We need a folding-arm surveillance quadcopter for search and rescue teams and the police. It carries our radio box, which locates mobile phones, while the pilot watches a live forward picture. Plan on 200 craft a year. The heavy version of the box weighs 1.2 kg and must hover for 36 minutes on one pack. It takes 12 V at 40 W and bolts on with four M3 screws on a 45 mm square. It can be 115 mm wide, 180 mm long and 120 mm high, and it hangs underneath. Keep rotor vibration off it, and make sure a jolt of 3 g can't lose it.

Teams drive out with it in a case that measures 850 x 500 x 400 mm inside. It has to fold into that without tools and with nothing taken off, because small parts get lost in the dark. Opened up, it must start from a 1.1 m wide truck bed. Keep it under 4.5 kg with battery and without the box. Their chargers are for six-cell lithium packs of 21.6 V. It flies outdoors, showers included, and gets set down at 1 m/s by tired people. Anyone about to reach near the propellers must be able to make all four motors dead by hand.

On cost, I'd like to build one for about $2,500 without the radio box. A bent arm should be something our workshop can change without soldering. How you make the pieces and who supplies them is up to you.

## Design

**What the hover time asks for**

I estimate 3.5 kg for the craft with its battery and allow 3.9 kg, since much of it will be aluminium. With the 1.2 kg box that makes 5.1 kg, or 50 N, so each rotor lifts 12.5 N.

Large, slow propellers need the least power, and the 1.1 m truck bed limits them. I take 480 mm propellers on a 707 mm motor diagonal. The rotors then stand 501 mm apart across the craft, which gives 981 mm over the discs, and neighbouring discs clear by about 19 mm. A 380 mm propeller would need about 480/380 times the power and cut the hover by about a fifth. A 540 mm one with the same gap would fill the whole truck bed.

Loaded hover takes about 0.3 N m at 3,100 rpm: 0.3 x 325 rad/s = 97 W at each shaft, or 490 W in all at 80% motor efficiency. Eighteen 21700 cells, six in series and three in parallel, hold 324 Wh. Nine tenths of that over 490 W is 36 minutes for the motors alone. With about 50 W more for the box and the electronics it is 32.

**Direct drive from catalogue motors**

A 5006 outrunner gives 0.35 N m continuously and 0.7 N m at peak, so it covers hover without a gearbox. At its 350 W limit it turns the propeller at about 4,400 rpm for 26 N. Four rotors then lift 104 N, twice the loaded weight. Motors and one-piece carbon propellers are bought balanced, because developing our own at 800 a year would not fit the cost aim. A turned hub joins the two.

**Arms that fold past each other**

Plug-in arms would be loose parts, and each would need a power connector in the weather. Hinged arms stay on the craft. The front pair folds back and the rear pair forward, by 110°, so on each side the two arms cross halfway along the fuselage. At equal height they would collide. I therefore set the rear hinges 36 mm higher. The arms are 22 mm deep at most, so at least 14 mm remains between them.

Folding blades would shorten the package but add pivots to every propeller. The case has room for rigid ones: with the blades first turned square across the craft, it folds to about 720 x 440 mm, and it stands 332 mm high.

**Hinge and latch**

For strength I load each motor with 52 N upward, twice full thrust. At 0.25 m from the pivot that is 13 N m. The arm's root is a 7075 fork over a knuckle on the bulkhead, with a 5 mm stainless steel post in a bronze bush. Two nested disc springs press the joint with 1,000 N. At a friction of 0.15 on mean radii of 4.1 and 2.9 mm, this holds 1.05 N m. An arm of 0.39 kg, with its weight 0.19 m out, needs 0.7 N m when the craft lies on its side.

A spring pin would lock the open arm but leave play. I use a captive M6 screw, 31 mm inside the pivot, which clamps the root's tail to the bulkhead. Its lever knob takes six turns by finger. Undone, it stands 6 mm off the tail, so an open latch shows.

**Arms: stiffness before strength**

Each arm is a 6061 bar, tapered outside and bored in steps to a wall of about 1 mm. Under the 52 N load it sees only about 14 MPa. Stiffness matters more: with about 117 N/mm and 0.28 kg at the motor, it bends at about 100 Hz on a rigid root, above the top rotor speed of 80 turns a second. The hinge lowers this, as the known weak spots at the end say. Carbon arms would be lighter, but they need laminating tools, and the 4.5 kg limit doesn't demand them.

**Fuselage and legs**

The pack, 66 x 132 x 74 mm, sets the fuselage's size. Two 1.5 mm aluminium side plates join two milled 7075 bulkheads. Between them a 2 mm phenolic deck on three aluminium ribs carries the pack, and a 3 mm aluminium tray hangs below for boards and payload.

A landing at 1 m/s brings in 0.5 x 5.1 x 1² = 2.6 J. If the legs give 13 mm, the peak force is about 400 N, or 200 N a leg. The skids stand 65 mm outside the ribs' ends. If two ribs share each leg evenly, a rib sees 6.5 N m. At its drilled section of 47 mm³ that is about 140 MPa. The legs are 3 mm 7075 plate and reach about 290 MPa beside their top window. On a level landing both stay under their yields of about 275 and 500 MPa. A landing on one skid, or one rib taking most of the moment, isn't covered. Both cases, and the 13 mm, have to be worked out before release.

**Carrying the radio box**

The box bolts to a plate on four rubber dampers. Two screws with wide washers hang free in the plate and catch it if a damper tears. Standoffs put the seat 4 mm below the belly antenna, so a 180 mm box passes under it. They are pressed into the plate from above. The catch screws don't back up that fit, so each standoff has a 6 mm head over its 4.2 mm hole. At that height the legs leave 134 mm, and the ground is 145 mm below.

**Processes at 200 a year**

Plates are cut by laser or routed, and the highly loaded joints are milled. The lower housing, leg brackets and fins are sintered PA12, which needs no tooling. The canopy is the exception: I estimate $51 each moulded in ASA, tool included, against $82 sintered and painted.

**Power, leads and the arming key**

The pack has its own output switch. Pulling a key on the right flank opens that switch's enable loop, so all four drives go dead without the key carrying motor current. The key comes right out and could be lost, so a cord ties it to the flank. Cord and key reach less than 60 mm, and the nearest propeller disc begins 75 mm away. A power board feeds four fused arm plugs, a 12 V, 5 A converter for the box alone, and a 5 V one for the electronics.

Each arm's 2.4 mm leads run inside it and pass behind the pivot on a 7.2 mm radius, three lead diameters. They slacken by about 11 mm as the arm folds, and a bow inside the fuselage takes that up. The compass sits low on the right leg, away from heavy currents.

**Assembly and service**

The frame is built first, then the avionics tray goes in from below. Arms are wired on the bench and hung on their posts. Housing, payload plate, battery, canopy and propellers follow. To change an arm, the workshop takes off canopy and battery, pulls the plugs through the deck's hatches and openings, and undoes the latch, the pivot nut and the pivot screw.

**Check against the brief**

- Payload of 1.2 kg, 12 V at 40 W, M3 on a 45 mm square: met; the supply gives 60 W.
- Live forward picture: a camera in the nose feeds the 2.4 GHz link. Range and delay are to be tested.
- Box size: met, with 134 mm between the legs and 25 mm left under a 120 mm box.
- Vibration and 3 g jolt (36 N): to be tested, the press fit of the standoffs included. If it slips, their heads keep the box on the plate.
- 36 minutes: missed on this estimate, at about 32, and a pessimistic one gives only 22. To be tested. Six more cells, at 0.45 kg, must go in, and the fuselage must grow with them, within the 0.15 kg left under 4.5 kg. At 5.7 kg loaded that gives 0.9 x 432 Wh / (490 W x (5.7/5.1)^1.5 + 50 W) = 0.62 h, or 37 minutes, but only 22 x 432/324 / (5.7/5.1)^1.5 = 25 on the pessimistic estimate, so the hover power must be measured before the pack is settled. The motors' heat is to be tested too, since hover then takes 0.3 x 5.7/5.1 = 0.34 N m of their continuous 0.35. If they run too hot, a larger motor is needed.
- Case: met, at about 720 x 440 x 332 mm in 850 x 500 x 400, without tools. The blades must be turned first, and the rear arms folded before the front ones.
- Truck bed: met, 981 mm.
- 4.5 kg: 3.5 to 3.9 kg estimated, and 3.95 to 4.35 kg with the six extra cells, before the fuselage grows. To be weighed.
- 21.6 V six-cell pack: met, at 6 x 3.6 V. Charging isn't shown: the pack's output is dead without its enable loop, so a lead for their chargers has to be settled with its supplier.
- Showers: to be tested. The canopy has a gutter behind its vents and the pods drain, but the motors are open.
- Landing at 1 m/s: to be tested, above all the PA12 leg brackets.
- Motors dead by hand: missed while the rotors turn, met once they stand still. The key cuts all four, but it sits inboard of the propellers, so a hand has to pass under their discs to reach it. The enable loop needs a second, radio-operated switch, with a guarded hand-held button that works from outside the discs. The switch must hold its state without power or signal, so that it stays open until it is reset by hand, and a lost link can't drop the craft. Its supply, an antenna clear of the aluminium frame, and a code that no other sender can trip in flight have to be worked out.
- Arm change without soldering: met, though a front arm's antenna plug lies under a narrow opening at the tail, out of a finger's reach, so that opening must be widened. If a lead has shorted in the bent arm, its soldered fuse has blown as well. The avionics tray must then come out, and the power board be changed complete with its battery socket.
- $2,500: not costed; a priced parts list is needed first. Catalogue drives, sheet and bar aluminium, and the moulded canopy serve it.

Known weak spots: on its real hinge an arm's first modes are estimated at 50 to 63 Hz, within the rotor speeds, so balance is essential. It isn't enough, as loaded hover, at 52 turns a second, falls among them. The hinge must be made stiffer until they lie clear of hover. Changing the battery needs a 2 mm key for the canopy's four screws. A blown arm fuse drops the craft. Without one a shorted lead could start a fire, though, so each arm outlet has a fuse of 25 A, which the 16 A peak loads to 64%. At 25 A a lead gives off about 8 W a metre. I estimate that this warms it by 80 K, which its silicone insulation, good for about 180 °C, stands. The fall stays open: the buyer must be asked whether the craft needs a parachute.

Open points, not yet in the model that follows:

- These hold up its release: the radio stop, the larger pack, the stiffer arm hinge, and the sums for uneven landings and the legs' give.

design.py (build123d, millimetres) builds the pieces and their assembly, and ends with product, the parts list, where each made piece names the folder of its shop programs. Its other words: bodies: what moves as one, the first standing still; joins: how the copies of a body hold; joints: a tree, each at 0 in the pose drawn; loose: taken away before the rest moves; stops: copies that meet at the end of a range; springs: their two ends; cables: drawn only; order: each copy with the way it comes from, and how far; show: about six seconds of the product at work; yearly: how many are made in a year; spec: the ratings, loads, sizes and flows of such a product; drives: what moves each axis; tools: tool points with their payload; balances: it walks, flies, swims or balances; tolerances: datums, sizes and fits that matter, by piece. Part 1 of 3:

FILE: design.py
"""Folding-arm surveillance quadcopter: 707 mm motor diagonal, 480 mm propellers, six-cell battery."""

import math
from functools import cache

from build123d import *


# Layout. The nose is at -y. The tail end is the nose end turned half round and raised, so that the arms fold past each other.
ARM_Z, ARM_STEP = 225, 36
PIVOT_X, PIVOT_Y = 52.5, 100
SWEEP, ARM_RISE, MOTOR_TILT = 36, 1.5, 3
FOLD = 110
ARM_OFFSET, SEAM = 4.5, 17  # from the pivot to the arm's axis, and to the root's seam
BLADE_ANGLES = (44, -49, -66, 8)  # of each propeller to its arm, as parked

# Holes
M2_CLEAR, M25_CLEAR, M3_CLEAR = 2.4, 2.9, 3.4
M2_CLOSE, M3_CLOSE = 2.2, 3.2
SINK_D, SINK_DEPTH = 6.72, 1.86  # ISO 10642 M3
LEAD_IN = 0.3
M3_INSERT, M6_INSERT, INSERT_SET = (4.5, 6), (9, 6), 0.25  # steel thread inserts: outside thread and length, and their depth below the face
M3_WASHER = (7, 3.2, 0.5)  # ISO 7089

# Propeller: radius, leading edge (y, z), trailing edge (y, z), thickness, thickness at the edges, camber
BLADE = [(14, 10, 0, -10, 0, 4, 3.4, 0), (24, 10, 0.3, -11, -0.6, 4, 2.6, 0.1), (34, 11, 1.6, -13.5, -3.2, 3.9, 1.5, 0.5),
         (46, 13.5, 3.2, -22, -9, 3.6, 0.9, 1.3), (64, 15.5, 4.3, -28.5, -13.5, 3.3, 0.8, 2), (90, 15.5, 2.5, -30, -11.2, 2.9, 0.8, 2),
         (130, 14, -0.8, -25.5, -9, 2.4, 0.8, 1.7), (180, 10, -3.4, -20.5, -8, 1.8, 0.8, 1.2), (222, 5.5, -4.6, -16.5, -7.3, 1.4, 0.8, 0.8),
         (232, 1.5, -3.4, -15.5, -5.4, 1.2, 0.8, 0.5), (240, -7, -1.5, -14.5, -2.4, 1, 0.8, 0.2)]
BLADE_SECTIONS, CHORD_STATIONS = 36, (0, 0.05, 0.15, 0.3, 0.5, 0.75, 1)
BLADE_RADII = [BLADE[0][0] + (BLADE[-1][0] - BLADE[0][0]) * math.sin(math.pi / 2 * k / (BLADE_SECTIONS - 1)) ** 2 for k in range(BLADE_SECTIONS)]  # closer at root and tip
PROP_T, PROP_BOSS, PROP_BULGE, PROP_CIRCLE, PROP_PILOT, PROP_BORE = 4.4, (14, 10.5), 14.5, 18, 4, 4.1
PLATE_L, PLATE_W, PLATE_T = 27, 11, 1.5

# Motor of size 5006, measured up from the pod's top
BASE_D, BASE_T, BOSS_D, BOSS_TOP, BASE_PILOT, BASE_CIRCLE = 31, 7, 19, 15, (14, 1.5), 25
STATOR_D, STATOR_H, SLOTS, YOKE_D, TOOTH_W, SHOE = 50, 6, 24, 32, 2.2, (1.1, 5.4)
COIL = (16.5, 23.5, 3.9, 9.4)  # inner and outer radius, width, height
POLES, AIR_GAP, MAGNET_H, MAGNET_W = 28, 0.3, 7, 5
RING_D, RING_BORE, RING_Z = 56, 53.6, 5.5
BELL_UNDER, BELL_TOP, BELL_RIM, BELL_HUB_D, BELL_SKIRT = 15.7, 20.5, 17, 29, (50.8, 13.8)
SPOKES, SPOKE_W, WINDOW_R, BELL_PITCH = 6, 2.6, (15, 24.8), 12
SHAFT_D, SHAFT_HEAD, SHAFT_COLLAR = 4, (6, 2.5), (7, 1.5)
HUB_H, HUB_FOOT, HUB_WAIST, HUB_HEAD, HUB_PILOT_H = 19, (30, 8.5), (22.5, 10, 11), (25, 14), 4
HUB_GRIP, HUB_COUNTERBORE, HUB_RECESS, HUB_THREAD = 5.5, 6, 3.5, 7

# Pod and fin, from the motor's axis on the arm's axis
POD_X, POD_W, POD_NOSE, POD_Z = (-28, 26), 27, (18, -20.5), (-9, 11.5)
POD_ROOM, POD_WALL, POD_ROOF = (-12, 20), 1.5, 2
POD_SOCKET, POD_SCREW_X, POD_LEAD_SLOT = 14, -17.5, (18, 9.6, 3.8)
TIE_BAR_AT, TIE_BAR_D, TIE_BAR_THREAD = (5, -1.2), 5, 8
LINER_WALL, LINER_SQUEEZE, GROMMET_LIP, SLEEVE_L = 0.5, 0.2, 0.8, 26
COVER_T, COVER_SCREWS, COVER_THREAD, COVER_HOLE = 1.2, [(-14.2, 11), (23, 9.5)], 4.6, (17.5, 3)
COVER_DRAIN = (-9.2, 10.4, 2.4)  # x, y and diameter
ESC, PAD_T = (26, 18, 5), 1
FIN_LEAN, FIN_TOP, FIN_L, FIN_W, FIN_T, FIN_FOOT = 17, (29.5, 8), 101, 18, 2.6, 3.6
ANTENNA, ANTENNA_AT = (12, 32, 1.6), 64

# Arm, from the root's seam
ARM_ROOT, ARM_TIP, ARM_L = (22, 2.5), (14.8, 4.3), 206  # width and corner chamfer
TENON = (13.8, 15.5)
ARM_BORES, TIP_BORE = [(19, 26), (17.5, 70), (16, 112), (14.5, 156)], (11.5, 66)  # diameter and depth, from the seam and from the tenon's end
ARM_SCREW_X = 6.5

# Arm root and hinge, from the pivot
ROOT_H, CHEEK_R, ROOT_FRONT, TAIL_L, TAIL_FILLET, TAIL_NOTCH = 22, 6.2, -13, 41, 3.2, (3, 2)
FORK, FORK_W, FORK_FLOOR, FORK_R = 14.9, 24, -9.5, 3.2
SPIGOT_D, SPIGOT_L, WIRE_BORE, WIRE_BORE_L = 18.9, 22, 9, 33
POST_D, POST_Z, POST_TAP, POST_THREAD, BUSH_D, BUSH_FLANGE = 5, (-21.4, 9.6), 8, 9.4, 7, (11, 0.5)
THRUST_D, THRUST_FLANGE, THRUST_GAP = 8, (12, 1), 0.5
DISC, DISC_LAND, DISC_COUNT = (12, 5.2, 0.6, 0.1), 1, 2  # DIN 2093: outside, bore, thickness, and what is left of the 0.35 cone
KNUCKLE_R, KNUCKLE_H, KNUCKLE_GAP = 6, 13.5, 7.6
GUIDE_AT, GUIDE_R, GUIDE_WALL, GUIDE_LIP, GUIDE_PLAY = (-0.8, -1.2), 6, 0.8, 0.5, 0.1

# Bulkhead, from the line between its pivots
BEAM_T, BEAM_CHAMFER, EAR_X, EAR_Y = 6.5, 3, 35.5, (12, 44)
SLOT_X = EAR_X - 1  # floor of the slots for the wires
EAR_SCREWS, EAR_SCREW_Z, CORNER_SCREW = (22, 40), 7.25, (39, 3)
LIGHT_Z, LIGHT_WINDOW, LIGHT_GUIDE = -4, (17, 3.6), (19, 4.6, 4)
PANEL_W, LIGHT_SCREW = 22.4, (7.5, 2.5)
LIGHT_BOARD, LIGHT_SPACER = (24, 20, 1), 2

# Latch, outward from the face of the root's tail
LATCH_X, LATCH_TRAVEL, PLAY_SCREW, SEAT_SCREWS = 21.5, 6, (37, 5.5), [(13.8, 0.5), (18, 7.4)]
STUD_D, STUD_THREAD, STUD_NECK, STUD_SQUARE, STUD_TAP, STUD_WASHER = 6, 5.8, 4.8, 4, 6.5, (6, 2.7, 0.5)
STUD_BORE, STUD_ROOM = 5.3, 6.8
KNOB_D, KNOB_L, KNOB_BARREL, KNOB_HUB, KNOB_POCKET, LEVER = 13, 10, 6.5, 7.4, (9, 4.5), (15, 4.4)
SPRING_D, SPRING_WIRE, SPRING_FREE, SPRING_COILS = 8.4, 0.6, 13, 3
LEVER_ANGLES = (-90, 0, 0, -90)

# Frame
FLANK, SIDE_T, SHEET_T, DECK_T, PLATE_EAR = 44, 1.5, 1.5, 2, 15.3
INSIDE = FLANK - SIDE_T
FRAME_Y, FRAME_BOTTOM, DECK_Z = (-92, 104), 184, 198
RIB_Y, NOSE_RIB_Y, RIB_T, RIB_END, RIB_SCREW_Z = (4, 72), -86, 6, 10, (187, 195)
RIB_WAIST, RIB_SEAT = (19, 7), (23, 10)  # x and depth, in the middle and under the spacers
SPACER_X, SPACER_D, SPACER_L, SPACER_THREAD, RIB_THREAD = 28, 6, 18, 7, 7
TRAY_T, TRAY_X, TRAY_Y = 3, 39, (-90, 99)
TRAY_TOP = DECK_Z - RIB_SEAT[1] - SPACER_L
HATCHES = [(0, -22, 64, 38), (0, 38, 52, 54)]  # in deck and battery tray, over the plugs of power board and flight computer
TAIL_Y, TAIL_Z, TAB_Z, TAB_L, TAIL_VENTS = 99.5, (180, 249.5), (196, 236), 12, (222, 34, 7, 28, 3.2)
OUTLET_Z, OUTLET_D, OUTLET_SCREW_X = 190.5, 12, 11

# Canopy: y, height of the crown, height of the shoulder
COVER_X, WALL = 45.8, 1.6
CANOPY = [(-116, 242, 230), (-108, 249, 236), (-96, 256, 241), (-80, 264, 248), (-60, 277, 258), (-38, 288, 269), (-10, 297, 280),
          (20, 301, 286), (48, 301, 287), (72, 297, 284), (94, 290, 280), (108, 283, 276), (116, 278, 272)]
CANOPY_END, CANOPY_CORNER, CROWN_X = 113, (25, 101), 27
CANOPY_RIM = [(-120, 236.5), (-84, 236.5), (-30, 260), (16, 272.5), (120, 272.5)]
BAND_Y, BAND_X, BAND_RISE, BAND_BEVEL = -76, (23.5, 30), 2.4, 3
SCOOP_PLAN = [(43, -100), (43, -59, 3), (40.5, -53, 1.2), (24, BAND_Y), (16, BAND_Y), (13, -71.5)]  # the recess before the band, with an eye at each end
SCOOP_FLOOR = [(50, 251), (31.5, 259), (26, 261.5)]
INTAKE = [(12, 262.8), (11, 268.5)]
SIDE_VENTS = [[(16.8, 262.8), (21, 262.8), (21, 265.6), (16.8, 265.8)],  # beside the intake, then below and above the bar of an eye
              [(29, 261.5), (32, 260.2), (38.5, 257.4), (38.5, 262), (29, 263.2)], [(30, 265), (38.5, 263.8), (38.5, 268.5), (30, 266.8)]]
CANOPY_FLOOR, CANOPY_WELL, CANOPY_DRAFT, CANOPY_LAP = 3, 6.2, 0.7, 275.5
RETAINER, CANOPY_FOOT = (6, 3, 0.4), 8.4
GUTTER_Y, GUTTER_TOP, GUTTER_WALL, GUTTER_GLUE = -49, 271, 1.1, 0.1

# Lower housing
HOUSING_Y, HOUSING_Z, HOUSING_TOP, HOUSING_STEP = (-96, 104), 163, 213.5, (-46, -10)
NOSE_BUMP, CAMERA_Z = [(-95, 28, 168, 197), (-110, 23.5, 173, 193)], 182
CAMERA, CAMERA_Y, LENS = (14, 12), -99.5, (10, 6)
BELLY_ANTENNA, BELLY_Y, DRAINS = (24, 14), -68, [(0, -88), (0, 92)]
CHIN_RIB = (33.5, 3.5, 1.2, 168, 198)  # beside the nose: x, width, height, lower and upper end
DIMPLE = (39.5, 190, 7, 0.7)  # at each front corner: x, z, diameter, depth

# Legs: y along the craft, then the distance up the leg's own plane
SPLAY, TRACK, LEG_T = 15, 107.5, 3
SKID_L, SKID_H, NOTCH_PITCH, NOTCH_D = 324, 11.5, 14, 7
TANG_Y, TANG = (16, 46), (190, 211)
STRUT = [(-2, SKID_H, 6), (76, 46, 12), (68, 134, 30), (TANG_Y[1], 184, 10), (TANG_Y[1], TANG[1], 2), (TANG_Y[0], TANG[1], 2),
         (TANG_Y[0], 184, 20), (55, 62, 8), (-50, SKID_H, 30)]
LEG_WINDOWS = [[(29.5, 174, 2.5), (39.5, 174, 2.5), (51, 150, 2.5), (37, 150, 2.5)], [(38.5, 144, 2.5), (53.5, 144, 2.5), (60.5, 128, 2.5), (62, 114, 2.5), (46.5, 114, 2.5)],
               [(47.5, 108, 2.5), (63.5, 108, 2.5), (66, 84, 2), (55, 84, 2)]]
LEG_SCREWS = [(23, 200), (39, 200)]
BRACKET_Y, BRACKET_Z, BRACKET_GRIP, SOCKET_WALL, TIP_RELIEF = (-2, 80, 103), (FRAME_BOTTOM, 206), 8, 6, 2
SOCKET_PLAY = 0.3

# Battery, plugs and avionics
BATTERY, BATTERY_Y, CELL_D = (66, 132, 74), 20, 21
CRADLE_FLOOR, CRADLE_H, BATTERY_PAD = 2.4, 10, (64, 12, 0.8)
STRAP, STRAP_Y, HANDLE = (20, 1.2), 38, (70, 16, 11)
KEY_AT, KEY, KEY_SCREW, KEY_RING = (-10, 217.5), (8, 20, 12), 14, (8, 13, 2)
KEY_CORD = (12, 214.5, 1.2, 2)  # y and z where it passes the side plate, its diameter and the hole's
PLUG_AT, PLUG, PLUG_SCREW, PLUG_PITCH, PLUG_PIN = (0, -73), (21, 10), 15, 11, 4.5  # XT90
SHROUD, PLUG_GRIP = (1, 11), 12  # wall and height above the deck's underside; what stands out of it
ARM_PLUGS, ARM_PLUG_H = [(-31, -19), (31, -19), (16, 18), (-16, 18)], (11, 17)  # XT30: top of the socket, and of the mated plug
ARM_FUSE, ARM_FUSES = (10.1, 3.1, 3.1), [(-24, -19, 90), (24, -19, 90), (16, 11, 0), (-16, 11, 0)]  # beside the plugs: x, y and turn
POWER_BOARD, POWER_Y, POWER_HOLES, POWER_SPACER, WIRE_HOLE = (74, 74, 1.6), -42, (66, 66), 4, 4.4
POWER_PADS = {"plus": (PLUG_PITCH / 2, PLUG_AT[1] - POWER_Y), "minus": (-PLUG_PITCH / 2, PLUG_AT[1] - POWER_Y), "computer": (0, 32), "payload": (-28, 20), "video": (15, 32)}
COMPUTER_Y, COMPUTER_HOLES = 38, 45
RADIO_AT, RADIO_HOLES, RECEIVER_AT, RECEIVER_HOLES = (-19, 89), 30, (19, 89), 26
GNSS_Y, GNSS_BASE, GNSS_PATCH, GNSS_HOLES, GNSS_THREAD = 99, (34, 20, 3), (18, 18, 5), 28, 6
COMPASS_AT, COMPASS, COMPASS_NOTCH = (64, 66), (14, 18, 4), (58, 3.5)  # low on the right leg, far from all heavy current
PAYLOAD_X, PAYLOAD_Y, PAYLOAD_DAMPER, PAYLOAD_HOLES = 33, (-16, 54), (12, 10, 8), 45
PAYLOAD_SEAT, CATCH_SLEEVE, CATCH_WASHER, CATCH_HOLE = (4.2, 3, 8), (5, 3.2, 13), (9, 3.2, 0.8), 7
SEAT_HEAD = (6, 1)  # of the payload's standoffs: diameter and height

LOW, HIGH = (Align.CENTER, Align.CENTER, Align.MIN), (Align.CENTER, Align.CENTER, Align.MAX)
SIDES = (-1, 1)


# ---------------------------------------------------------------- sketches and places

def outline(corners):
    """A face through corners (x, y) or (x, y, radius)."""
    points, edges, ends = [Vector(c[0], c[1]) for c in corners], [], []
    for k, corner in enumerate(corners):
        p, radius = points[k], corner[2] if len(corner) > 2 else 0
        a, b = (points[k - 1] - p).normalized(), (points[(k + 1) % len(points)] - p).normalized()
        half = math.acos(a.dot(b)) / 2
        ends.append((p + a * (radius / math.tan(half)), p + b * (radius / math.tan(half))))
        if radius:
            edges.append(Edge.make_three_point_arc(ends[k][0], p + (a + b).normalized() * (radius / math.sin(half) - radius), ends[k][1]))
    edges += [Edge.make_line(ends[k - 1][1], ends[k][0]) for k in range(len(ends)) if (ends[k - 1][1] - ends[k][0]).length > 1e-6]
    face = Face(Wire.combine(edges)[0])
    return face if face.normal_at().Z > 0 else -face


def both_sides(half):
    """The corners on the +x side, then their mirror images."""
    return [*half, *[(-c[0], *c[1:]) for c in reversed(half)]]


def pairs(*spots):
    return [(side * s[0], *s[1:]) for s in spots for side in SIDES]


def grid(width, length, y=0):
    return pairs((width / 2, y - length / 2), (width / 2, y + length / 2))


def octagon(width, corner):
    """A square with chamfered corners."""
    r = width / 2
    return both_sides([(r - corner, -r), (r, corner - r), (r, r - corner), (r - corner, r)])


def faired(rows, at):
    """The row at a place between the given ones, on curves that pass through them without overshoot."""
    rates = [[(v - u) / (b[0] - a[0]) for u, v in zip(a, b)] for a, b in zip(rows, rows[1:])]
    slopes = [rates[0], *([2 * p * q / (p + q) if p * q > 0 else 0 for p, q in zip(a, b)] for a, b in zip(rates, rates[1:])), rates[-1]]
    k = min(sum(r[0] <= at for r in rows), len(rows) - 1) - 1
    h = rows[k + 1][0] - rows[k][0]
    t = (at - rows[k][0]) / h
    return [(1 + 2 * t) * (1 - t) ** 2 * a + t * (1 - t) ** 2 * h * p + t * t * (3 - 2 * t) * b + t * t * (t - 1) * h * q
            for a, b, p, q in zip(rows[k], rows[k + 1], slopes[k], slopes[k + 1])]


def stations(rows, count, start=None):
    start = rows[0][0] if start is None else start
    return [faired(rows, start + (rows[-1][0] - start) * k / (count - 1)) for k in range(count)]


def across(y):
    """The plane across the craft at y: x to the right, then up; it faces forward."""
    return Plane.XZ.offset(-y)


def prism(plane, corners, amount, mode=Mode.ADD, both=False):
    """Inside BuildPart: extrudes an outline from a plane."""
    extrude(plane * outline(corners), amount, dir=plane.z_dir, both=both, mode=mode)


def turned(profile, mode=Mode.ADD):
    """Inside BuildPart: revolves corners (radius, z) about z."""
    revolve(Plane.XZ * outline(profile), Axis.Z, mode=mode)


def bore(plane, spots, d, depth, tip=False):
    """Inside BuildPart: holes that go down from a plane; tip leaves the drill's point."""
    with Locations(*[plane.location * Pos(*spot) for spot in spots]):
        Cylinder(d / 2, depth, align=HIGH, mode=Mode.SUBTRACT)
        if tip:
            with Locations((0, 0, -depth)):
                Cone(0, d / 2, 0.3 * d, align=HIGH, mode=Mode.SUBTRACT)


def tapped(plane, spots, d, depth):
    """Inside BuildPart: blind threads, with the tap drill's hole three pitches deeper."""
    pitch = PITCH[d]
    bore(plane, spots, d, depth)
    bore(plane, spots, d - pitch, depth + 3 * pitch, tip=True)


def sink(plane, spots, d=SINK_D):
    """Inside BuildPart: 90 degree countersinks."""
    with Locations(*[plane.location * Pos(*spot) for spot in spots]):
        Cone(0, d / 2, d / 2, align=HIGH, mode=Mode.SUBTRACT)


def top(z):
    return Plane.XY.offset(z)


def under(z):
    """Looks up at a face at z; x stays, y turns round."""
    return Plane((0, 0, z), (1, 0, 0), (0, 0, -1))


def flank(side, x):
    """Looks at a face on that side: side * y, then up."""
    return Plane((side * x, 0, 0), (0, side, 0), (side, 0, 0))


def behind(y):
    """Looks forward at a face at y: -x, then up."""
    return Plane((0, y, 0), (-1, 0, 0), (0, 1, 0))


def along_arm(along, aside):
    """A point of the right root, from the pivot: along the arm, and toward its rear side."""
    c, s = math.cos(math.radians(SWEEP)), math.sin(math.radians(SWEEP))
    return along * c + aside * s, aside * c - along * s


def seam_place(hand):
    """The arm's own frame on a root: x outward along the arm."""
    x, y = along_arm(SEAM, -ARM_OFFSET)
    return Pos(hand * x, y) * Rot(0, 0, -SWEEP if hand > 0 else 180 + SWEEP) * Rot(0, -ARM_RISE, 0)


def leg_place(side):
    """The leg's own frame: x along the craft, y up the leg, z through the plate from its middle."""
    lean = math.radians(SPLAY)
    return Plane((side * TRACK, 0, LEG_T / 2 * math.sin(lean)), (0, 1, 0), (math.cos(lean), 0, side * math.sin(lean))).location


PITCH = {2: 0.4, 2.5: 0.45, 3: 0.5, 5: 0.8, 6: 1, M3_INSERT[0]: 0.5, M6_INSERT[0]: 1}
CENTRE = [(0, 0)]


# ---------------------------------------------------------------- rotor

def blade_line(row, hand, side):
    """Points over the chord: the upper face (side 1), the camber line (0) or the lower face (-1)."""
    r, lead_y, lead_z, trail_y, trail_z, thick, land, camber = row
    swell = lambda f: land + (thick - land) * 2.6 * math.sqrt(f) * (1 - f)
    return [Vector(r, hand * (lead_y + (trail_y - lead_y) * f), lead_z + (trail_z - lead_z) * f + 4 * camber * f * (1 - f) + side * swell(f) / 2)
            for f in CHORD_STATIONS]


def blade_section(row, hand):
    upper, lower = blade_line(row, hand, 1), blade_line(row, hand, -1)
    return Wire([Edge.make_spline(upper, parameters=list(CHORD_STATIONS)), Edge.make_line(upper[-1], lower[-1]),
                 Edge.make_spline(lower, parameters=list(CHORD_STATIONS)), Edge.make_line(lower[0], upper[0])])


def propeller_boss():
    length, width = PROP_BOSS
    half = [(length, -width), (length, width), (8, width, 8), (0, PROP_BULGE, 8), (-8, width, 8)]
    with BuildPart() as part:
        prism(Plane.XY, [*half, *[(-c[0], -c[1], *c[2:]) for c in half]], PROP_T / 2, both=True)
        bore(top(PROP_T / 2), CENTRE, PROP_BORE, PROP_T)
        bore(top(PROP_T / 2), [p.position for p in PolarLocations(PROP_CIRCLE / 2, 4)], M3_CLOSE, PROP_T)
    return part.part


@cache
def propeller(hand):
    """One-piece carbon propeller, bought balanced; hand 1 turns anticlockwise seen from above."""
    boss, blade = propeller_boss(), Solid.make_loft([blade_section(faired(BLADE, r), hand) for r in BLADE_RADII])
    with BuildPart() as part:
        add(boss)
        with PolarLocations(0, 2):
            add(blade)
    return part.part


def make_propeller_ccw():
    return propeller(1)


def make_propeller_cw():
    return propeller(-1)


def make_propeller_plate():
    with BuildPart() as part:
        with BuildSketch():
            RectangleRounded(PLATE_L, PLATE_W, 3.5)
            Circle(M3_CLEAR / 2, mode=Mode.SUBTRACT)
            with GridLocations(PROP_CIRCLE, 0, 2, 1):
                Circle(M3_CLEAR / 2, mode=Mode.SUBTRACT)
        extrude(amount=PLATE_T)
    return part.part


HUB_PROFILE = [(HUB_FOOT[0] / 2, 0), (HUB_FOOT[0] / 2, HUB_FOOT[1]), (HUB_WAIST[0] / 2, HUB_WAIST[1]), (HUB_WAIST[0] / 2, HUB_WAIST[2]),
               (HUB_HEAD[0] / 2, HUB_HEAD[1]), (HUB_HEAD[0] / 2, HUB_H - 0.5), (HUB_HEAD[0] / 2 - 0.5, HUB_H), (PROP_PILOT / 2, HUB_H),
               (PROP_PILOT / 2, HUB_H + HUB_PILOT_H - 0.5), (PROP_PILOT / 2 - 0.5, HUB_H + HUB_PILOT_H)]
HUB_BOLTS, PROP_BOLTS = [(0, s * BELL_PITCH / 2) for s in SIDES], pairs((PROP_CIRCLE / 2, 0))


def make_propeller_hub():
    """Spool between bell and propeller, centred on the shaft's head."""
    with BuildPart() as part:
        turned([(0, 0), *HUB_PROFILE, (0, HUB_H + HUB_PILOT_H)])
        bore(under(0), CENTRE, SHAFT_HEAD[0], HUB_RECESS)
        sink(under(0), CENTRE, SHAFT_HEAD[0] + 2 * LEAD_IN)
        bore(top(HUB_H), HUB_BOLTS, M3_CLEAR, HUB_H)
        bore(top(HUB_H), HUB_BOLTS, HUB_COUNTERBORE, HUB_H - HUB_GRIP)
        tapped(top(HUB_H), PROP_BOLTS, 3, HUB_THREAD)
    return part.part


def bell_window():
    """The opening between two spokes, about +x."""
    half = math.pi / SPOKES
    with BuildSketch() as window:
        Circle(WINDOW_R[1])
        Circle(WINDOW_R[0], mode=Mode.SUBTRACT)
        apex = SPOKE_W / 2 / math.sin(half)
        add(outline([(apex, 0), (apex + 40, -40 * math.tan(half)), (apex + 40, 40 * math.tan(half))]), mode=Mode.INTERSECT)
        fillet(window.vertices(), 1.8)
    return window.face()


BASE_END, SHAFT_TOP = -BASE_PILOT[1], BELL_TOP + SHAFT_HEAD[1]
BASE_BOLTS = [tuple(p.position)[:2] for p in PolarLocations(BASE_CIRCLE / 2, 4, 45)]


@cache
def make_bell():
    """The motor's spoked bell with its steel ring and shaft; the shaft's head centres the hub."""
    window, shaft, head, collar, end = bell_window(), SHAFT_D / 2 - 0.03, SHAFT_HEAD[0] / 2 - 0.02, SHAFT_COLLAR[0] / 2, BASE_END - SHAFT_COLLAR[1]
    with BuildPart() as part:
        turned([(0, end), (collar, end), (collar, BASE_END - 0.05), (shaft, BASE_END - 0.05), (shaft, BOSS_TOP), (head, BOSS_TOP), (head, BELL_UNDER),
                (BELL_SKIRT[0] / 2, BELL_UNDER), (BELL_SKIRT[0] / 2, BELL_SKIRT[1]), (RING_BORE / 2, BELL_SKIRT[1]), (RING_BORE / 2, RING_Z), (RING_D / 2, RING_Z),
                (RING_D / 2, BELL_RIM), (BELL_HUB_D / 2, BELL_TOP), (head, BELL_TOP), (head, SHAFT_TOP - LEAD_IN), (head - LEAD_IN, SHAFT_TOP), (0, SHAFT_TOP)])
        with BuildSketch(top(BELL_TOP)):
            with PolarLocations(0, SPOKES):
                add(window)
        extrude(amount=BELL_SKIRT[1] - BELL_TOP, mode=Mode.SUBTRACT)
        bore(top(BELL_TOP), HUB_BOLTS, 3, BELL_TOP - BELL_UNDER)
    return part.part


def make_motor_base():
    pilot = BASE_PILOT[0] / 2 - 0.05
    with BuildPart() as part:
        turned([(0, BASE_END), (pilot - LEAD_IN, BASE_END), (pilot, BASE_END + LEAD_IN), (pilot, 0), (BASE_D / 2, 0), (BASE_D / 2, BASE_T), (BOSS_D / 2, BASE_T), (BOSS_D / 2, BOSS_TOP), (0, BOSS_TOP)])
        bore(top(BOSS_TOP), CENTRE, SHAFT_D, BOSS_TOP - BASE_END)
        bore(top(BASE_T), BASE_BOLTS, 3, BASE_T)
    return part.part


@cache
def make_stator_core():
    with BuildPart() as part:
        with BuildSketch(top(BASE_T)):
            Circle(YOKE_D / 2)
            with PolarLocations((YOKE_D + STATOR_D) / 4 - 0.5, SLOTS):
                Rectangle((STATOR_D - YOKE_D) / 2, TOOTH_W)
            with PolarLocations(STATOR_D / 2, SLOTS):
                Rectangle(2 * SHOE[0], SHOE[1])
            Circle(STATOR_D / 2, mode=Mode.INTERSECT)
            Circle(BOSS_D / 2, mode=Mode.SUBTRACT)
        extrude(amount=STATOR_H)
    return part.part


def make_stator_winding():
    """A coil on each tooth, and the ring of connections under them."""
    inner, outer, width, height = COIL
    middle, core = BASE_T + STATOR_H / 2, make_stator_core()
    with BuildPart() as coil:
        with BuildSketch(Plane.YZ.offset(inner)):
            with Locations((0, middle)):
                RectangleRounded(width, height, 1.4)
        extrude(amount=outer - inner)
    with BuildPart() as part:
        with BuildSketch(top(middle - height / 2 - 0.6)):
            Circle(inner + 2.6)
            Circle(inner + 0.6, mode=Mode.SUBTRACT)
        extrude(amount=0.9)
        with PolarLocations(0, SLOTS):
            add(coil.part)
        add(core, mode=Mode.SUBTRACT)
    return part.part


def make_magnet_ring():
    with BuildPart() as part:
        with BuildSketch(top(BASE_T + (STATOR_H - MAGNET_H) / 2)):
            Circle(RING_BORE / 2)
            Circle(STATOR_D / 2 + AIR_GAP, mode=Mode.SUBTRACT)
            with PolarLocations(STATOR_D / 2 + AIR_GAP, POLES):
                Rectangle(2, math.pi * STATOR_D / POLES - MAGNET_W, mode=Mode.SUBTRACT)
        extrude(amount=MAGNET_H)
    return part.part


def tube(outside, inside, length):
    with BuildPart() as part:
        Cylinder(outside / 2, length, align=LOW)
        bore(top(length), CENTRE, inside, length)
    return part.part


# ---------------------------------------------------------------- arm

POD_OUTLINE = [(POD_X[0] - 0.5, -POD_NOSE[0] / 2), (POD_NOSE[1], -POD_W / 2, 6), (POD_X[1], -POD_W / 2, 3),
               (POD_X[1], POD_W / 2, 3), (POD_NOSE[1], POD_W / 2, 6), (POD_X[0] - 0.5, POD_NOSE[0] / 2)]
COVER_HOLES = [(x, side * y) for x, y in COVER_SCREWS for side in SIDES]
SOCKET_DEPTH = POD_ROOM[0] - POD_X[0] + 1
SOCKET_PLACE = Pos(POD_X[0], 0, 0) * Rot(0, MOTOR_TILT - ARM_RISE, 0)  # the arm's shoulder, in the pod's frame
POD_SCREW_PLACE = SOCKET_PLACE * Pos(POD_SCREW_X - POD_X[0], 0, 0)


def make_pod():
    """Socket for the arm, seat for the motor, and a room for the speed controller that opens downward."""
    low, high = POD_Z
    with BuildPart() as part:
        prism(top(low), POD_OUTLINE, high - low)
        with BuildSketch(top(low)):
            with Locations((sum(POD_ROOM) / 2, 0)):
                RectangleRounded(POD_ROOM[1] - POD_ROOM[0], POD_W - 2 * POD_WALL, 3.2)
        extrude(amount=high - low - POD_ROOF, mode=Mode.SUBTRACT)
        with BuildSketch(top(high)):
            Circle(BASE_PILOT[0] / 2)
            with Locations((POD_LEAD_SLOT[0], 0)):
                SlotOverall(*POD_LEAD_SLOT[1:], rotation=90)
        extrude(amount=-POD_ROOF, mode=Mode.SUBTRACT)
        sink(top(high), CENTRE, BASE_PILOT[0] + 2 * LEAD_IN)
        bore(top(high), BASE_BOLTS, M3_CLOSE, POD_ROOF)
        mouth = Plane(SOCKET_PLACE * flank(-1, 0).location)
        prism(mouth, octagon(40, 1), 2, mode=Mode.SUBTRACT)
        bore(mouth, CENTRE, POD_SOCKET, SOCKET_DEPTH)
        sink(mouth, CENTRE, POD_SOCKET + 2 * LEAD_IN)
        bore(Plane(POD_SCREW_PLACE * across(-POD_W / 2).location), CENTRE, 3, POD_W)
        bore(across(-POD_W / 2), [TIE_BAR_AT], M3_CLOSE, POD_W)
        tapped(under(low), COVER_HOLES, 2, COVER_THREAD)
    return part.part


TIE_BAR_L = POD_W - 2 * POD_WALL


def make_tie_bar():
    """Standoff across the pod; the leads are tied to it, so that no pull reaches the controller"""
    with BuildPart() as part:
        Cylinder(TIE_BAR_D / 2, TIE_BAR_L)
        for face in (top(TIE_BAR_L / 2), under(-TIE_BAR_L / 2)):
            bore(face, CENTRE, 3, TIE_BAR_THREAD)
    return part.part


def make_pod_cover():
    """Closes the pod and cools the controller. Two holes beside the controller drain its low, inner end; the outer hole passes the antenna lead"""
    with BuildPart() as part:
        prism(Plane.XY, POD_OUTLINE, COVER_T)
        bore(top(COVER_T), COVER_HOLES, M2_CLEAR, COVER_T)
        bore(top(COVER_T), [(COVER_HOLE[0], 0)], COVER_HOLE[1], COVER_T)
        bore(top(COVER_T), [(COVER_DRAIN[0], side * COVER_DRAIN[1]) for side in SIDES], COVER_DRAIN[2], COVER_T)
    return part.part


FIN_PLACE = Pos(FIN_TOP[0], 0, FIN_TOP[1]) * Rot(0, FIN_LEAN, 0)
COVER_UNDER = POD_Z[0] - COVER_T


def make_fin():
    """Antenna blade under a front pod, on a tapered holder that hooks round the pod's end."""
    end, foot = POD_X[1] + 0.2, COVER_UNDER - FIN_FOOT
    waist = (FIN_PLACE * Pos(0, 0, -42)).position
    with BuildPart() as part:
        prism(Plane.XZ, [(end, FIN_TOP[1]), (end + 4.5, FIN_TOP[1], 1), (end + 3.5, COVER_UNDER), (waist.X + 2, waist.Z), (waist.X - 3, waist.Z),
                         (COVER_HOLE[0] - 3, foot), (COVER_HOLE[0] - 3, COVER_UNDER), (end, COVER_UNDER)], POD_W / 2, both=True)
        prism(Plane.YZ, both_sides([(FIN_W / 2 + 0.5, waist.Z - 1), (POD_W / 2, foot), (POD_W / 2, FIN_TOP[1] + 1)]), 40, mode=Mode.INTERSECT)
        with BuildSketch(Plane(FIN_PLACE * Plane.YZ.location)):
            add(outline(both_sides([(FIN_W / 2, -FIN_L, 2), (FIN_W / 2, -30)])))
        extrude(amount=FIN_T / 2, both=True)
        bore(top(COVER_UNDER), COVER_HOLES[2:], M2_CLEAR, FIN_FOOT)
        bore(top(foot), COVER_HOLES[2:], 4.6, 30)
        with Locations(Pos(COVER_HOLE[0], 0, COVER_UNDER) * Rot(0, FIN_LEAN, 0) * Pos(0, 0, 1)):
            Cylinder(COVER_HOLE[1] / 2, 30, align=HIGH, mode=Mode.SUBTRACT)
    return part.part


ARM_END, TENON_SCREW_X = ARM_L + TENON[1], ARM_L + POD_SCREW_X - POD_X[0]
ARM_SEAT = (ARM_ROOT[0] - (ARM_ROOT[0] - ARM_TIP[0]) * ARM_SCREW_X / ARM_L) / 2 + 0.03


def make_arm():
    """Hollow tapered arm, square at the root and eight-sided at the tip. Its stepped bore leaves a wall of 1 mm or more, and its first mode
    lies above the rotor's top speed."""
    with BuildPart() as part:
        loft([Plane.YZ.offset(x) * outline(octagon(*size)) for x, size in ((0, ARM_ROOT), (ARM_L, ARM_TIP))], ruled=True)
        with BuildSketch(Plane.YZ.offset(ARM_L)):
            Circle(TENON[0] / 2)
        extrude(amount=TENON[1])
        chamfer(part.edges().sort_by(Axis.X)[-1], LEAD_IN)
        for d, depth in ARM_BORES:
            bore(flank(-1, 0), CENTRE, d, depth, tip=True)
        sink(flank(-1, 0), CENTRE, ARM_BORES[0][0] + 2 * LEAD_IN)
        bore(flank(1, ARM_END), CENTRE, *TIP_BORE)
        bore(top(ROOT_H / 2), [(ARM_SCREW_X, 0)], M3_CLOSE, ROOT_H)
        bore(across(-TENON[0] / 2), [(TENON_SCREW_X, 0)], M3_CLOSE, TENON[0])
    return part.part


def root_outline(hand, spare=0):
    """Plan of a root: tail, flank, seam and the round cheek about the pivot; spare lengthens it along the arm."""
    front, back = -ARM_OFFSET - ARM_ROOT[0] / 2, ARM_ROOT[0] / 2 - ARM_OFFSET
    knee = (front - ROOT_FRONT * math.cos(math.radians(SWEEP))) / math.sin(math.radians(SWEEP))
    corner = (-CHEEK_R, CHEEK_R / math.tan(math.radians(90 - SWEEP) / 2), CHEEK_R)
    corners = [(-TAIL_L, ROOT_FRONT, 1), (knee, ROOT_FRONT, 6), along_arm(SEAM + spare, front), along_arm(SEAM + spare, back),
               along_arm(CHEEK_R + 2, back), corner, (-CHEEK_R, -KNUCKLE_R, TAIL_FILLET), (-TAIL_L, -KNUCKLE_R, 1)]
    return [(hand * c[0], *c[1:]) for c in corners]


TAIL_T = -KNUCKLE_R - ROOT_FRONT


def play_screws(hand):
    """Two set screws in the tail bear on the bulkhead's beam and trim the arm's spread."""
    return [(hand * (PLAY_SCREW[0] - PIVOT_X), side * PLAY_SCREW[1]) for side in SIDES]


def seat_screws(hand):
    """Two smaller ones are brought up to the beam on the latch's other side, so that it can't bend the tail."""
    return [(hand * (x - PIVOT_X), z) for x, z in SEAT_SCREWS]


BUSH_END = KNUCKLE_H / 2 + BUSH_FLANGE[1]  # above and below the middle


def fork_outline():
    """The upper cheek lies on the bush's flange; the play is all at the lower one."""
    return across(FORK_FLOOR) * outline(both_sides([(FORK_W / 2, BUSH_END - FORK, FORK_R), (FORK_W / 2, BUSH_END, FORK_R)]))


@cache
def arm_root(hand):
    """Fork on the bulkhead's knuckle, with a spigot for the arm and a tail that carries the latch."""
    seam, latch, half = Plane(seam_place(hand) * Plane.YZ.location), hand * (LATCH_X - PIVOT_X), ROOT_H / 2
    with BuildPart() as part:
        prism(Plane.XY, root_outline(hand, 2), half, both=True)
        prism(seam, octagon(2 * ROOT_H, 1), 5, mode=Mode.SUBTRACT)
        with BuildSketch(seam):
            Circle(SPIGOT_D / 2)
        extrude(amount=SPIGOT_L)
        extrude(fork_outline(), 2 * CHEEK_R - FORK_FLOOR, dir=(0, 1, 0), mode=Mode.SUBTRACT)
        bore(seam.offset(SPIGOT_L), CENTRE, WIRE_BORE, WIRE_BORE_L, tip=True)
        bore(top(half), CENTRE, POST_D, half)
        sink(top(half), CENTRE)
        bore(under(-half), CENTRE, THRUST_D, half)
        sink(under(-half), CENTRE, THRUST_D + 2 * LEAD_IN)
        bore(across(ROOT_FRONT), [(latch, 0)], STUD_BORE, TAIL_T)
        bore(behind(-KNUCKLE_R), [(-latch, 0)], STUD_ROOM, LATCH_TRAVEL)
        with Locations((latch, ROOT_FRONT + TAIL_T / 2, half)):
            Box(TAIL_NOTCH[0], TAIL_T, TAIL_NOTCH[1], align=HIGH, mode=Mode.SUBTRACT)
        bore(across(ROOT_FRONT), play_screws(hand), 3, TAIL_T)
        bore(across(ROOT_FRONT), seat_screws(hand), 2.5, TAIL_T)
        bore(Plane(seam_place(hand) * Pos(0, 0, SPIGOT_D / 2)), [(ARM_SCREW_X, 0)], 3, SPIGOT_D)
    return part.part


def make_arm_root_right():
    return arm_root(1)


def make_arm_root_left():
    return arm_root(-1)


POST_R, POST_SINK = POST_D / 2 - 0.015, SINK_D - 2 * (ROOT_H / 2 - POST_Z[1])
POST_NECK = POST_Z[0] + POST_THREAD + 0.6
POST_OUTSIDE = [(POST_R - LEAD_IN, POST_Z[1]), (POST_R, POST_Z[1] - LEAD_IN), (POST_R, POST_NECK), (POST_D / 2, POST_NECK), (POST_D / 2, POST_Z[0] + 0.5), (POST_D / 2 - 0.5, POST_Z[0])]


def make_pivot_post():
    """Hangs from the upper cheek on a countersunk screw that is locked in its end; the M5 nut on its other end sets the hinge's friction"""
    with BuildPart() as part:
        turned([(0, POST_Z[1]), *POST_OUTSIDE, (0, POST_Z[0])])
        tapped(top(POST_Z[1]), CENTRE, 3, POST_TAP)
        sink(top(POST_Z[1]), CENTRE, POST_SINK)
    return part.part


BUSH_BORE, BUSH_R = POST_D + 0.02, BUSH_D / 2 + 0.012
BUSH_OUTSIDE = [(BUSH_R - LEAD_IN, -BUSH_END), (BUSH_R, LEAD_IN - BUSH_END), (BUSH_R, KNUCKLE_H / 2), (BUSH_FLANGE[0] / 2, KNUCKLE_H / 2), (BUSH_FLANGE[0] / 2, BUSH_END - LEAD_IN)]


def make_pivot_bush():
    """Pressed through both halves of the knuckle. Its ends are the hinge's friction faces, and it alone bears the springs' force;
    the flange's chamfer leads the fork on"""
    with BuildPart() as part:
        turned([(0, -BUSH_END), *BUSH_OUTSIDE, (BUSH_FLANGE[0] / 2 - LEAD_IN, BUSH_END), (0, BUSH_END)])
        bore(top(BUSH_END), CENTRE, BUSH_BORE, 2 * BUSH_END)
        sink(top(BUSH_END), CENTRE, BUSH_BORE + 2 * LEAD_IN)
    return part.part


THRUST_R, THRUST_Z = THRUST_D / 2 - 0.02, -ROOT_H / 2 - THRUST_GAP
DISC_Z = THRUST_Z - THRUST_FLANGE[1]
NUT_Z = DISC_Z - DISC_COUNT * DISC[2] - DISC[3]
THRUST_OUTSIDE = [(THRUST_R - LEAD_IN, -BUSH_END), (THRUST_R, -BUSH_END - LEAD_IN), (THRUST_R, THRUST_Z), (THRUST_FLANGE[0] / 2, THRUST_Z), (THRUST_FLANGE[0] / 2, DISC_Z)]


def make_thrust_sleeve():
    """Slides in the lower cheek. Two nested disc springs press it on the bush with 1,000 N, which holds 1.05 N m at a friction of 0.15;
    a folded arm on its side needs 0.7"""
    with BuildPart() as part:
        turned([(0, -BUSH_END), *THRUST_OUTSIDE, (0, DISC_Z)])
        bore(top(-BUSH_END), CENTRE, BUSH_BORE, -BUSH_END - DISC_Z)
        sink(under(DISC_Z), CENTRE, BUSH_BORE + 2 * LEAD_IN)
    return part.part


def make_disc_spring():
    outside, inside, thickness, cone = DISC
    upper = [(outside / 2, 0), (outside / 2 - DISC_LAND, 0), (inside / 2 + DISC_LAND, -cone), (inside / 2, -cone)]
    with BuildPart() as part:
        turned([*upper, *[(r, z - thickness) for r, z in reversed(upper)]])
    return part.part


def make_wire_guide():
    """Lines the knuckle's slot. The leads pass behind the pivot, on a back of three diameters' radius, and slacken as the arm folds;
    an XT30 plug goes through its channel"""
    end, front, back, lip = SLOT_X - PIVOT_X + GUIDE_PLAY, GUIDE_PLAY - KNUCKLE_R, PLATE_EAR - GUIDE_PLAY, KNUCKLE_R + GUIDE_LIP
    stop = lambda y: (stop_face(y)[0] - PIVOT_X - GUIDE_LIP, y)
    with BuildPart() as part:
        prism(Plane.XY, [(end, front), (lip, front, lip - 1), (lip, lip, lip - 0.5), (*stop(lip), 2), stop(EAR_Y[0]), (FLANK - PIVOT_X, EAR_Y[0]), (FLANK - PIVOT_X, back), (end, back)],
              KNUCKLE_GAP / 2 - GUIDE_PLAY, both=True)
        with BuildSketch():
            add(outline([(end, front), (lip, front), (lip, back - 1), (end, back - 1)]))
            with Locations(GUIDE_AT):
                Circle(GUIDE_R, mode=Mode.SUBTRACT)
            add(outline([(end, front), (GUIDE_AT[0], front), (GUIDE_AT[0], GUIDE_R / 2), (end, GUIDE_R / 2)]), mode=Mode.SUBTRACT)
        extrude(amount=KNUCKLE_GAP / 2 - GUIDE_PLAY - GUIDE_WALL, both=True, mode=Mode.SUBTRACT)
        bore(top(KNUCKLE_GAP / 2), CENTRE, BUSH_D + 2 * GUIDE_PLAY, KNUCKLE_GAP)
    return part.part


STUD_END, SQUARE_Z, KNOB_TURN = -TAIL_T - STUD_THREAD, KNOB_POCKET[1] - 0.2, round(360 * LATCH_TRAVEL / PITCH[STUD_D])
STUD_OUTSIDE = [(STUD_NECK / 2 - LEAD_IN, KNOB_L), (STUD_NECK / 2, KNOB_L - LEAD_IN), (STUD_NECK / 2, -TAIL_T), (STUD_D / 2, -TAIL_T), (STUD_D / 2, STUD_END + 0.6), (STUD_D / 2 - 0.6, STUD_END)]


def make_latch_stud():
    """Captive M6 screw that draws the tail against the bulkhead; unscrewed, its thread lies within the tail. The knob sits on its square"""
    with BuildPart() as part:
        turned([(0, KNOB_L), *STUD_OUTSIDE, (0, STUD_END)])
        with BuildSketch(top(SQUARE_Z)):
            Circle(STUD_D / 2)
            Rectangle(STUD_SQUARE, STUD_SQUARE, mode=Mode.SUBTRACT)
        extrude(amount=KNOB_L - SQUARE_Z, mode=Mode.SUBTRACT)
        tapped(top(KNOB_L), CENTRE, 2.5, STUD_TAP)
    return part.part


KNOB_SQUARE = STUD_SQUARE + 0.1


def make_latch_knob():
    """Lever that turns the stud. It can only go tight with the stud in the bulkhead; otherwise it spins, and stands 6 mm off the tail."""
    with BuildPart() as part:
        Cylinder(KNOB_D / 2, KNOB_BARREL, align=LOW)
        with BuildSketch(top(KNOB_BARREL)) as lever:
            Circle(KNOB_HUB / 2)
            with Locations((LEVER[0] / 2, 0)):
                SlotOverall(LEVER[0], LEVER[1])
            fillet([v for v in lever.vertices() if 0 < v.X < KNOB_HUB / 2], 2.6)
        extrude(amount=KNOB_L - KNOB_BARREL)
        bore(under(0), CENTRE, *KNOB_POCKET)
        Box(KNOB_SQUARE, KNOB_SQUARE, KNOB_L, align=LOW, mode=Mode.SUBTRACT)
    return part.part


SPRING_L = KNOB_POCKET[1]


def make_latch_spring():
    return tube(SPRING_D, SPRING_D - 2 * SPRING_WIRE, SPRING_L)


# ---------------------------------------------------------------- frame

BEAM_BACK = BEAM_T - KNUCKLE_R


def stop_face(y):
    """A point on the slanted face that a folded root lies against."""
    slant = math.radians(FOLD - SWEEP)
    return PIVOT_X - (ARM_ROOT[0] / 2 - ARM_OFFSET) / math.sin(slant) + y / math.tan(slant), y


BULKHEAD_OUTLINE = both_sides([(PIVOT_X + KNUCKLE_R, -KNUCKLE_R, KNUCKLE_R), (PIVOT_X + KNUCKLE_R, KNUCKLE_R, KNUCKLE_R), (*stop_face(KNUCKLE_R), 3.1),
                               stop_face(EAR_Y[0]), (INSIDE, EAR_Y[0], 3.1), (INSIDE, EAR_Y[1], 1), (EAR_X, EAR_Y[1], 1), (EAR_X, BEAM_BACK, 3.1)])
STEP_CORNER = stop_face(BEAM_CHAMFER - KNUCKLE_R)
KNUCKLE_STEP = [stop_face(EAR_Y[0] + 2), STEP_CORNER, (STEP_CORNER[0] - BEAM_CHAMFER - 2, -KNUCKLE_R - 2), (PIVOT_X + 10, -KNUCKLE_R - 2), (PIVOT_X + 10, EAR_Y[0] + 2)]
EAR_HOLES = [(y, side * EAR_SCREW_Z) for y in EAR_SCREWS for side in SIDES]
GNSS_SCREW = (GNSS_HOLES / 2, BEAM_T / 2 - KNUCKLE_R)


def make_bulkhead():
    """End of the frame: two slotted knuckles, threads for the inserts of latches and canopy, and ears for the side plates."""
    half = ROOT_H / 2
    with BuildPart() as part:
        prism(Plane.XY, BULKHEAD_OUTLINE, half, both=True)
        for side in SIDES:
            for level in (KNUCKLE_H / 2, -half):
                prism(top(level), [(side * x, y) for x, y in KNUCKLE_STEP], half - KNUCKLE_H / 2, mode=Mode.SUBTRACT)
            with Locations((side * (SLOT_X + 20), 0, 0)):
                Box(40, 4 * EAR_Y[1], KNUCKLE_GAP, mode=Mode.SUBTRACT)
            bore(flank(side, INSIDE), [(side * y, z) for y, z in EAR_HOLES], 3, INSIDE - EAR_X)
        bore(top(half), pairs((PIVOT_X, 0)), BUSH_D, ROOT_H)
        sink(top(KNUCKLE_H / 2), pairs((PIVOT_X, 0)), BUSH_D + 2 * LEAD_IN)
        bore(top(half), pairs(CORNER_SCREW), M3_INSERT[0], half)
        tapped(top(half), pairs(GNSS_SCREW), 2.5, GNSS_THREAD)
        with BuildSketch(across(BEAM_BACK)):
            with Locations((0, LIGHT_Z)):
                SlotOverall(*LIGHT_WINDOW)
        extrude(amount=BEAM_T, mode=Mode.SUBTRACT)
        bore(across(-KNUCKLE_R), pairs((LATCH_X, 0)), M6_INSERT[0], BEAM_T)
        bore(across(-KNUCKLE_R), pairs(LIGHT_SCREW), 2, BEAM_T)
    return part.part


def make_end_panel():
    """Bonded on the bulkhead between the tails."""
    with BuildPart() as part:
        with BuildSketch():
            RectangleRounded(PANEL_W, ROOT_H, 1)
            windows([(0, LIGHT_Z, LIGHT_GUIDE[0] + 0.2, LIGHT_GUIDE[1] + 0.2)], 1.1)
        extrude(amount=SHEET_T)
    return part.part

def make_light_guide():
    """Opal strip, bonded into the end panel in front of the light's window."""
    with BuildPart() as part:
        with BuildSketch():
            RectangleRounded(*LIGHT_GUIDE[:2], 1)
        extrude(amount=LIGHT_GUIDE[2])
    return part.part


def make_light_board():
    with BuildPart() as part:
        with BuildSketch():
            RectangleRounded(*LIGHT_BOARD[:2], 1)
        extrude(amount=LIGHT_BOARD[2])
        bore(top(LIGHT_BOARD[2]), pairs(LIGHT_SCREW), M2_CLOSE, LIGHT_BOARD[2])
    return part.part


def side_plate(keyed):
    """x along the craft, y up."""
    ear, front, rear = PIVOT_Y - PLATE_EAR, ARM_Z - ROOT_H / 2 - 0.5, ARM_Z + ARM_STEP - ROOT_H / 2 - 0.5
    lap = [(y, z + 2.5, 3) for y, z in reversed(CANOPY_RIM[2:4])]
    with BuildPart() as part:
        prism(Plane.XY, [(FRAME_Y[0], FRAME_BOTTOM, 2), (FRAME_Y[1], FRAME_BOTTOM, 2), (FRAME_Y[1], rear, 1), (ear, rear, 1.6), (ear, CANOPY_RIM[-1][1] + 1.5, 1), *lap,
                         (-ear, CANOPY_RIM[0][1] + 0.5, 1), (-ear, front, 1.6), (FRAME_Y[0], front, 1)], SIDE_T)
        bore(top(SIDE_T), [*BULKHEAD_SCREWS, *HOUSING_SCREWS, *BRACKET_SCREWS], M3_CLOSE, SIDE_T)
        with BuildSketch():
            with Locations(*[(TAIL_Y + DECK_T / 2, z) for z in TAB_Z]):
                SlotOverall(TAB_L + 1.8, DECK_T + 0.2, rotation=90)
        extrude(amount=SIDE_T, mode=Mode.SUBTRACT)
        if keyed:
            with BuildSketch():
                with Locations(KEY_AT):
                    RectangleRounded(KEY[0] + 0.6, KEY[1] + 0.6, 1.6)
            extrude(amount=SIDE_T, mode=Mode.SUBTRACT)
            bore(top(SIDE_T), KEY_SCREWS, M25_CLEAR, SIDE_T)
            bore(top(SIDE_T), [KEY_CORD[:2]], KEY_CORD[3], SIDE_T)
    return part.part


BULKHEAD_SCREWS = [(end * (PIVOT_Y - y), ARM_Z + ARM_STEP * (end > 0) + z) for end in SIDES for y, z in EAR_HOLES]
BRACKET_SCREWS, HOUSING_SCREWS = [(y, z) for y in RIB_Y for z in RIB_SCREW_Z], [(NOSE_RIB_Y, z) for z in RIB_SCREW_Z]
KEY_SCREWS = [(KEY_AT[0], KEY_AT[1] + side * KEY_SCREW) for side in SIDES]
SPACER_SPOTS = pairs(*[(SPACER_X, y) for y in (NOSE_RIB_Y, *RIB_Y)])


def make_side_plate_left():
    return side_plate(False)


def make_side_plate_right():
    return side_plate(True)


RIB_OUTLINE = both_sides([*[(x, DECK_Z - depth, 3) for x, depth in (RIB_WAIST, RIB_SEAT)], (INSIDE - RIB_END, DECK_Z - RIB_SEAT[1], 1), (INSIDE - RIB_END, FRAME_BOTTOM, 1),
                          (INSIDE, FRAME_BOTTOM), (INSIDE, DECK_Z)])


def make_rib():
    """Cross member under the deck, which carries the legs' moment and is deepest where it is drilled; x across the craft, y up"""
    with BuildPart() as part:
        prism(Plane.XY, RIB_OUTLINE, RIB_T / 2, both=True)
        for side in SIDES:
            tapped(flank(side, INSIDE), [(side * z, 0) for z in RIB_SCREW_Z], 3, RIB_THREAD)
        bore(behind(DECK_Z), pairs((SPACER_X, 0)), M3_CLOSE, RIB_SEAT[1])
    return part.part


def make_spacer():
    """Hangs the avionics tray under a rib"""
    with BuildPart() as part:
        Cylinder(SPACER_D / 2, SPACER_L, align=LOW)
        chamfer(part.edges().filter_by(GeomType.CIRCLE), LEAD_IN)
        bore(top(SPACER_L), CENTRE, 2.5, SPACER_L)
        for face in (top(SPACER_L), under(0)):
            bore(face, CENTRE, 3, SPACER_THREAD)
    return part.part


def windows(spots, radius=3):
    """Inside BuildSketch: cuts rounded windows (x, y, width, length)."""
    for x, y, width, length in spots:
        with Locations((x, y)):
            RectangleRounded(width, length, min(radius, width / 2 - 0.1, length / 2 - 0.1), mode=Mode.SUBTRACT)


STRAP_X = BATTERY[0] / 2 + STRAP[1] / 2


def make_deck():
    """Upper frame plate, with ways for the wires and slots for the strap."""
    with BuildPart() as part:
        with BuildSketch():
            add(outline(both_sides([(INSIDE - 0.2, TRAY_Y[0], 2), (INSIDE - 0.2, TRAY_Y[1], 2)])))
            windows([*pairs((29, -65, 16, 30), (STRAP_X, STRAP_Y, 3.6, STRAP[0] + 3), (22, 91, 30, 9)), *HATCHES])
            windows([(*PLUG_AT, PLUG[0] + 1, PLUG[1] + 1)], 1.6)
        extrude(amount=DECK_T)
        bore(top(DECK_T), SPACER_SPOTS, M3_CLOSE, DECK_T)
        bore(top(DECK_T), pairs((PLUG_SCREW, PLUG_AT[1])), M25_CLEAR, DECK_T)
    return part.part


def make_tail_panel():
    """Air outlet and seat of the payload socket; its tabs lie in both side plates. x across the craft, y up."""
    (low, high), edge, relief = TAIL_Z, INSIDE - 0.2, DECK_T / 2 + 0.1
    middle, columns, rows, length, width = TAIL_VENTS
    with BuildPart() as part:
        with BuildSketch():
            add(outline(both_sides([(edge, low, 2), (edge, high, 1)])))
            with Locations(*[(0, z) for z in TAB_Z]):
                Rectangle(2 * FLANK - 0.2, TAB_L)
            with Locations(*pairs(*[(edge, z + end * (TAB_L / 2 + relief)) for z in TAB_Z for end in SIDES])):
                Circle(relief, mode=Mode.SUBTRACT)
            with Locations((0, middle)):
                with GridLocations(columns, rows, 2, 5):
                    SlotOverall(length, width, mode=Mode.SUBTRACT)
        extrude(amount=DECK_T)
        bore(top(DECK_T), [(0, OUTLET_Z)], OUTLET_D + 0.4, DECK_T)
        bore(top(DECK_T), pairs((OUTLET_SCREW_X, OUTLET_Z)), M25_CLEAR, DECK_T)
    return part.part


POWER_SPOTS, COMPUTER_SPOTS = grid(*POWER_HOLES, POWER_Y), grid(COMPUTER_HOLES, COMPUTER_HOLES, COMPUTER_Y)
PAYLOAD_MIDDLE = sum(PAYLOAD_Y) / 2
PAYLOAD_SPOTS, CATCH_SPOTS = pairs(*[(PAYLOAD_X, y) for y in PAYLOAD_Y]), pairs((PAYLOAD_X, PAYLOAD_MIDDLE))
SEAT_SPOTS = grid(PAYLOAD_HOLES, PAYLOAD_HOLES, PAYLOAD_MIDDLE)
RADIO_SPOTS = [(x + side * pitch / 2, y) for (x, y), pitch in ((RADIO_AT, RADIO_HOLES), (RECEIVER_AT, RECEIVER_HOLES)) for side in SIDES]


def make_avionics_tray():
    """Lower frame plate: carries the boards above and the payload dampers below"""
    with BuildPart() as part:
        with BuildSketch():
            add(outline(both_sides([(TRAY_X - 7, TRAY_Y[0], 2), (TRAY_X, TRAY_Y[0] + 7, 2), (TRAY_X, TRAY_Y[1], 4)])))
            windows([(0, POWER_Y, 58, 74), (0, COMPUTER_Y, 36, 68), *pairs((28, COMPUTER_Y, 12, 22), (19, RADIO_AT[1], 18, 11))], 4)
        extrude(amount=TRAY_T)
        bore(top(TRAY_T), SPACER_SPOTS, M3_CLEAR, TRAY_T)
        bore(top(TRAY_T), POWER_SPOTS + COMPUTER_SPOTS + PAYLOAD_SPOTS + CATCH_SPOTS, 3, TRAY_T)
        bore(top(TRAY_T), RADIO_SPOTS, 2.5, TRAY_T)
    return part.part


def make_payload_plate():
    """Four M3 standoffs on a 45 mm square seat the payload below all screw heads; the slots take a strap.
    Two catch screws hang free in it, and take the load if a damper tears"""
    with BuildPart() as part:
        with BuildSketch():
            with Locations((0, PAYLOAD_MIDDLE)):
                RectangleRounded(2 * PAYLOAD_X + 14, PAYLOAD_Y[1] - PAYLOAD_Y[0] + 14, 7)
            windows([(0, PAYLOAD_MIDDLE, 32, 54), *[(0, y, 23, 4) for y in PAYLOAD_Y]])
        extrude(amount=SHEET_T)
        bore(top(SHEET_T), PAYLOAD_SPOTS, M3_CLEAR, SHEET_T)
        bore(top(SHEET_T), SEAT_SPOTS, PAYLOAD_SEAT[0], SHEET_T)
        bore(top(SHEET_T), CATCH_SPOTS, CATCH_HOLE, SHEET_T)
    return part.part


def make_payload_standoff():
    """Pressed into the payload plate from above; its head is too wide for the hole, so that the payload can't pull it through"""
    outside, inner, length = PAYLOAD_SEAT
    with BuildPart() as part:
        Cylinder(outside / 2, length, align=LOW)
        Cylinder(SEAT_HEAD[0] / 2, SEAT_HEAD[1], align=HIGH)
        bore(top(length), CENTRE, inner, length + SEAT_HEAD[1])
    return part.part
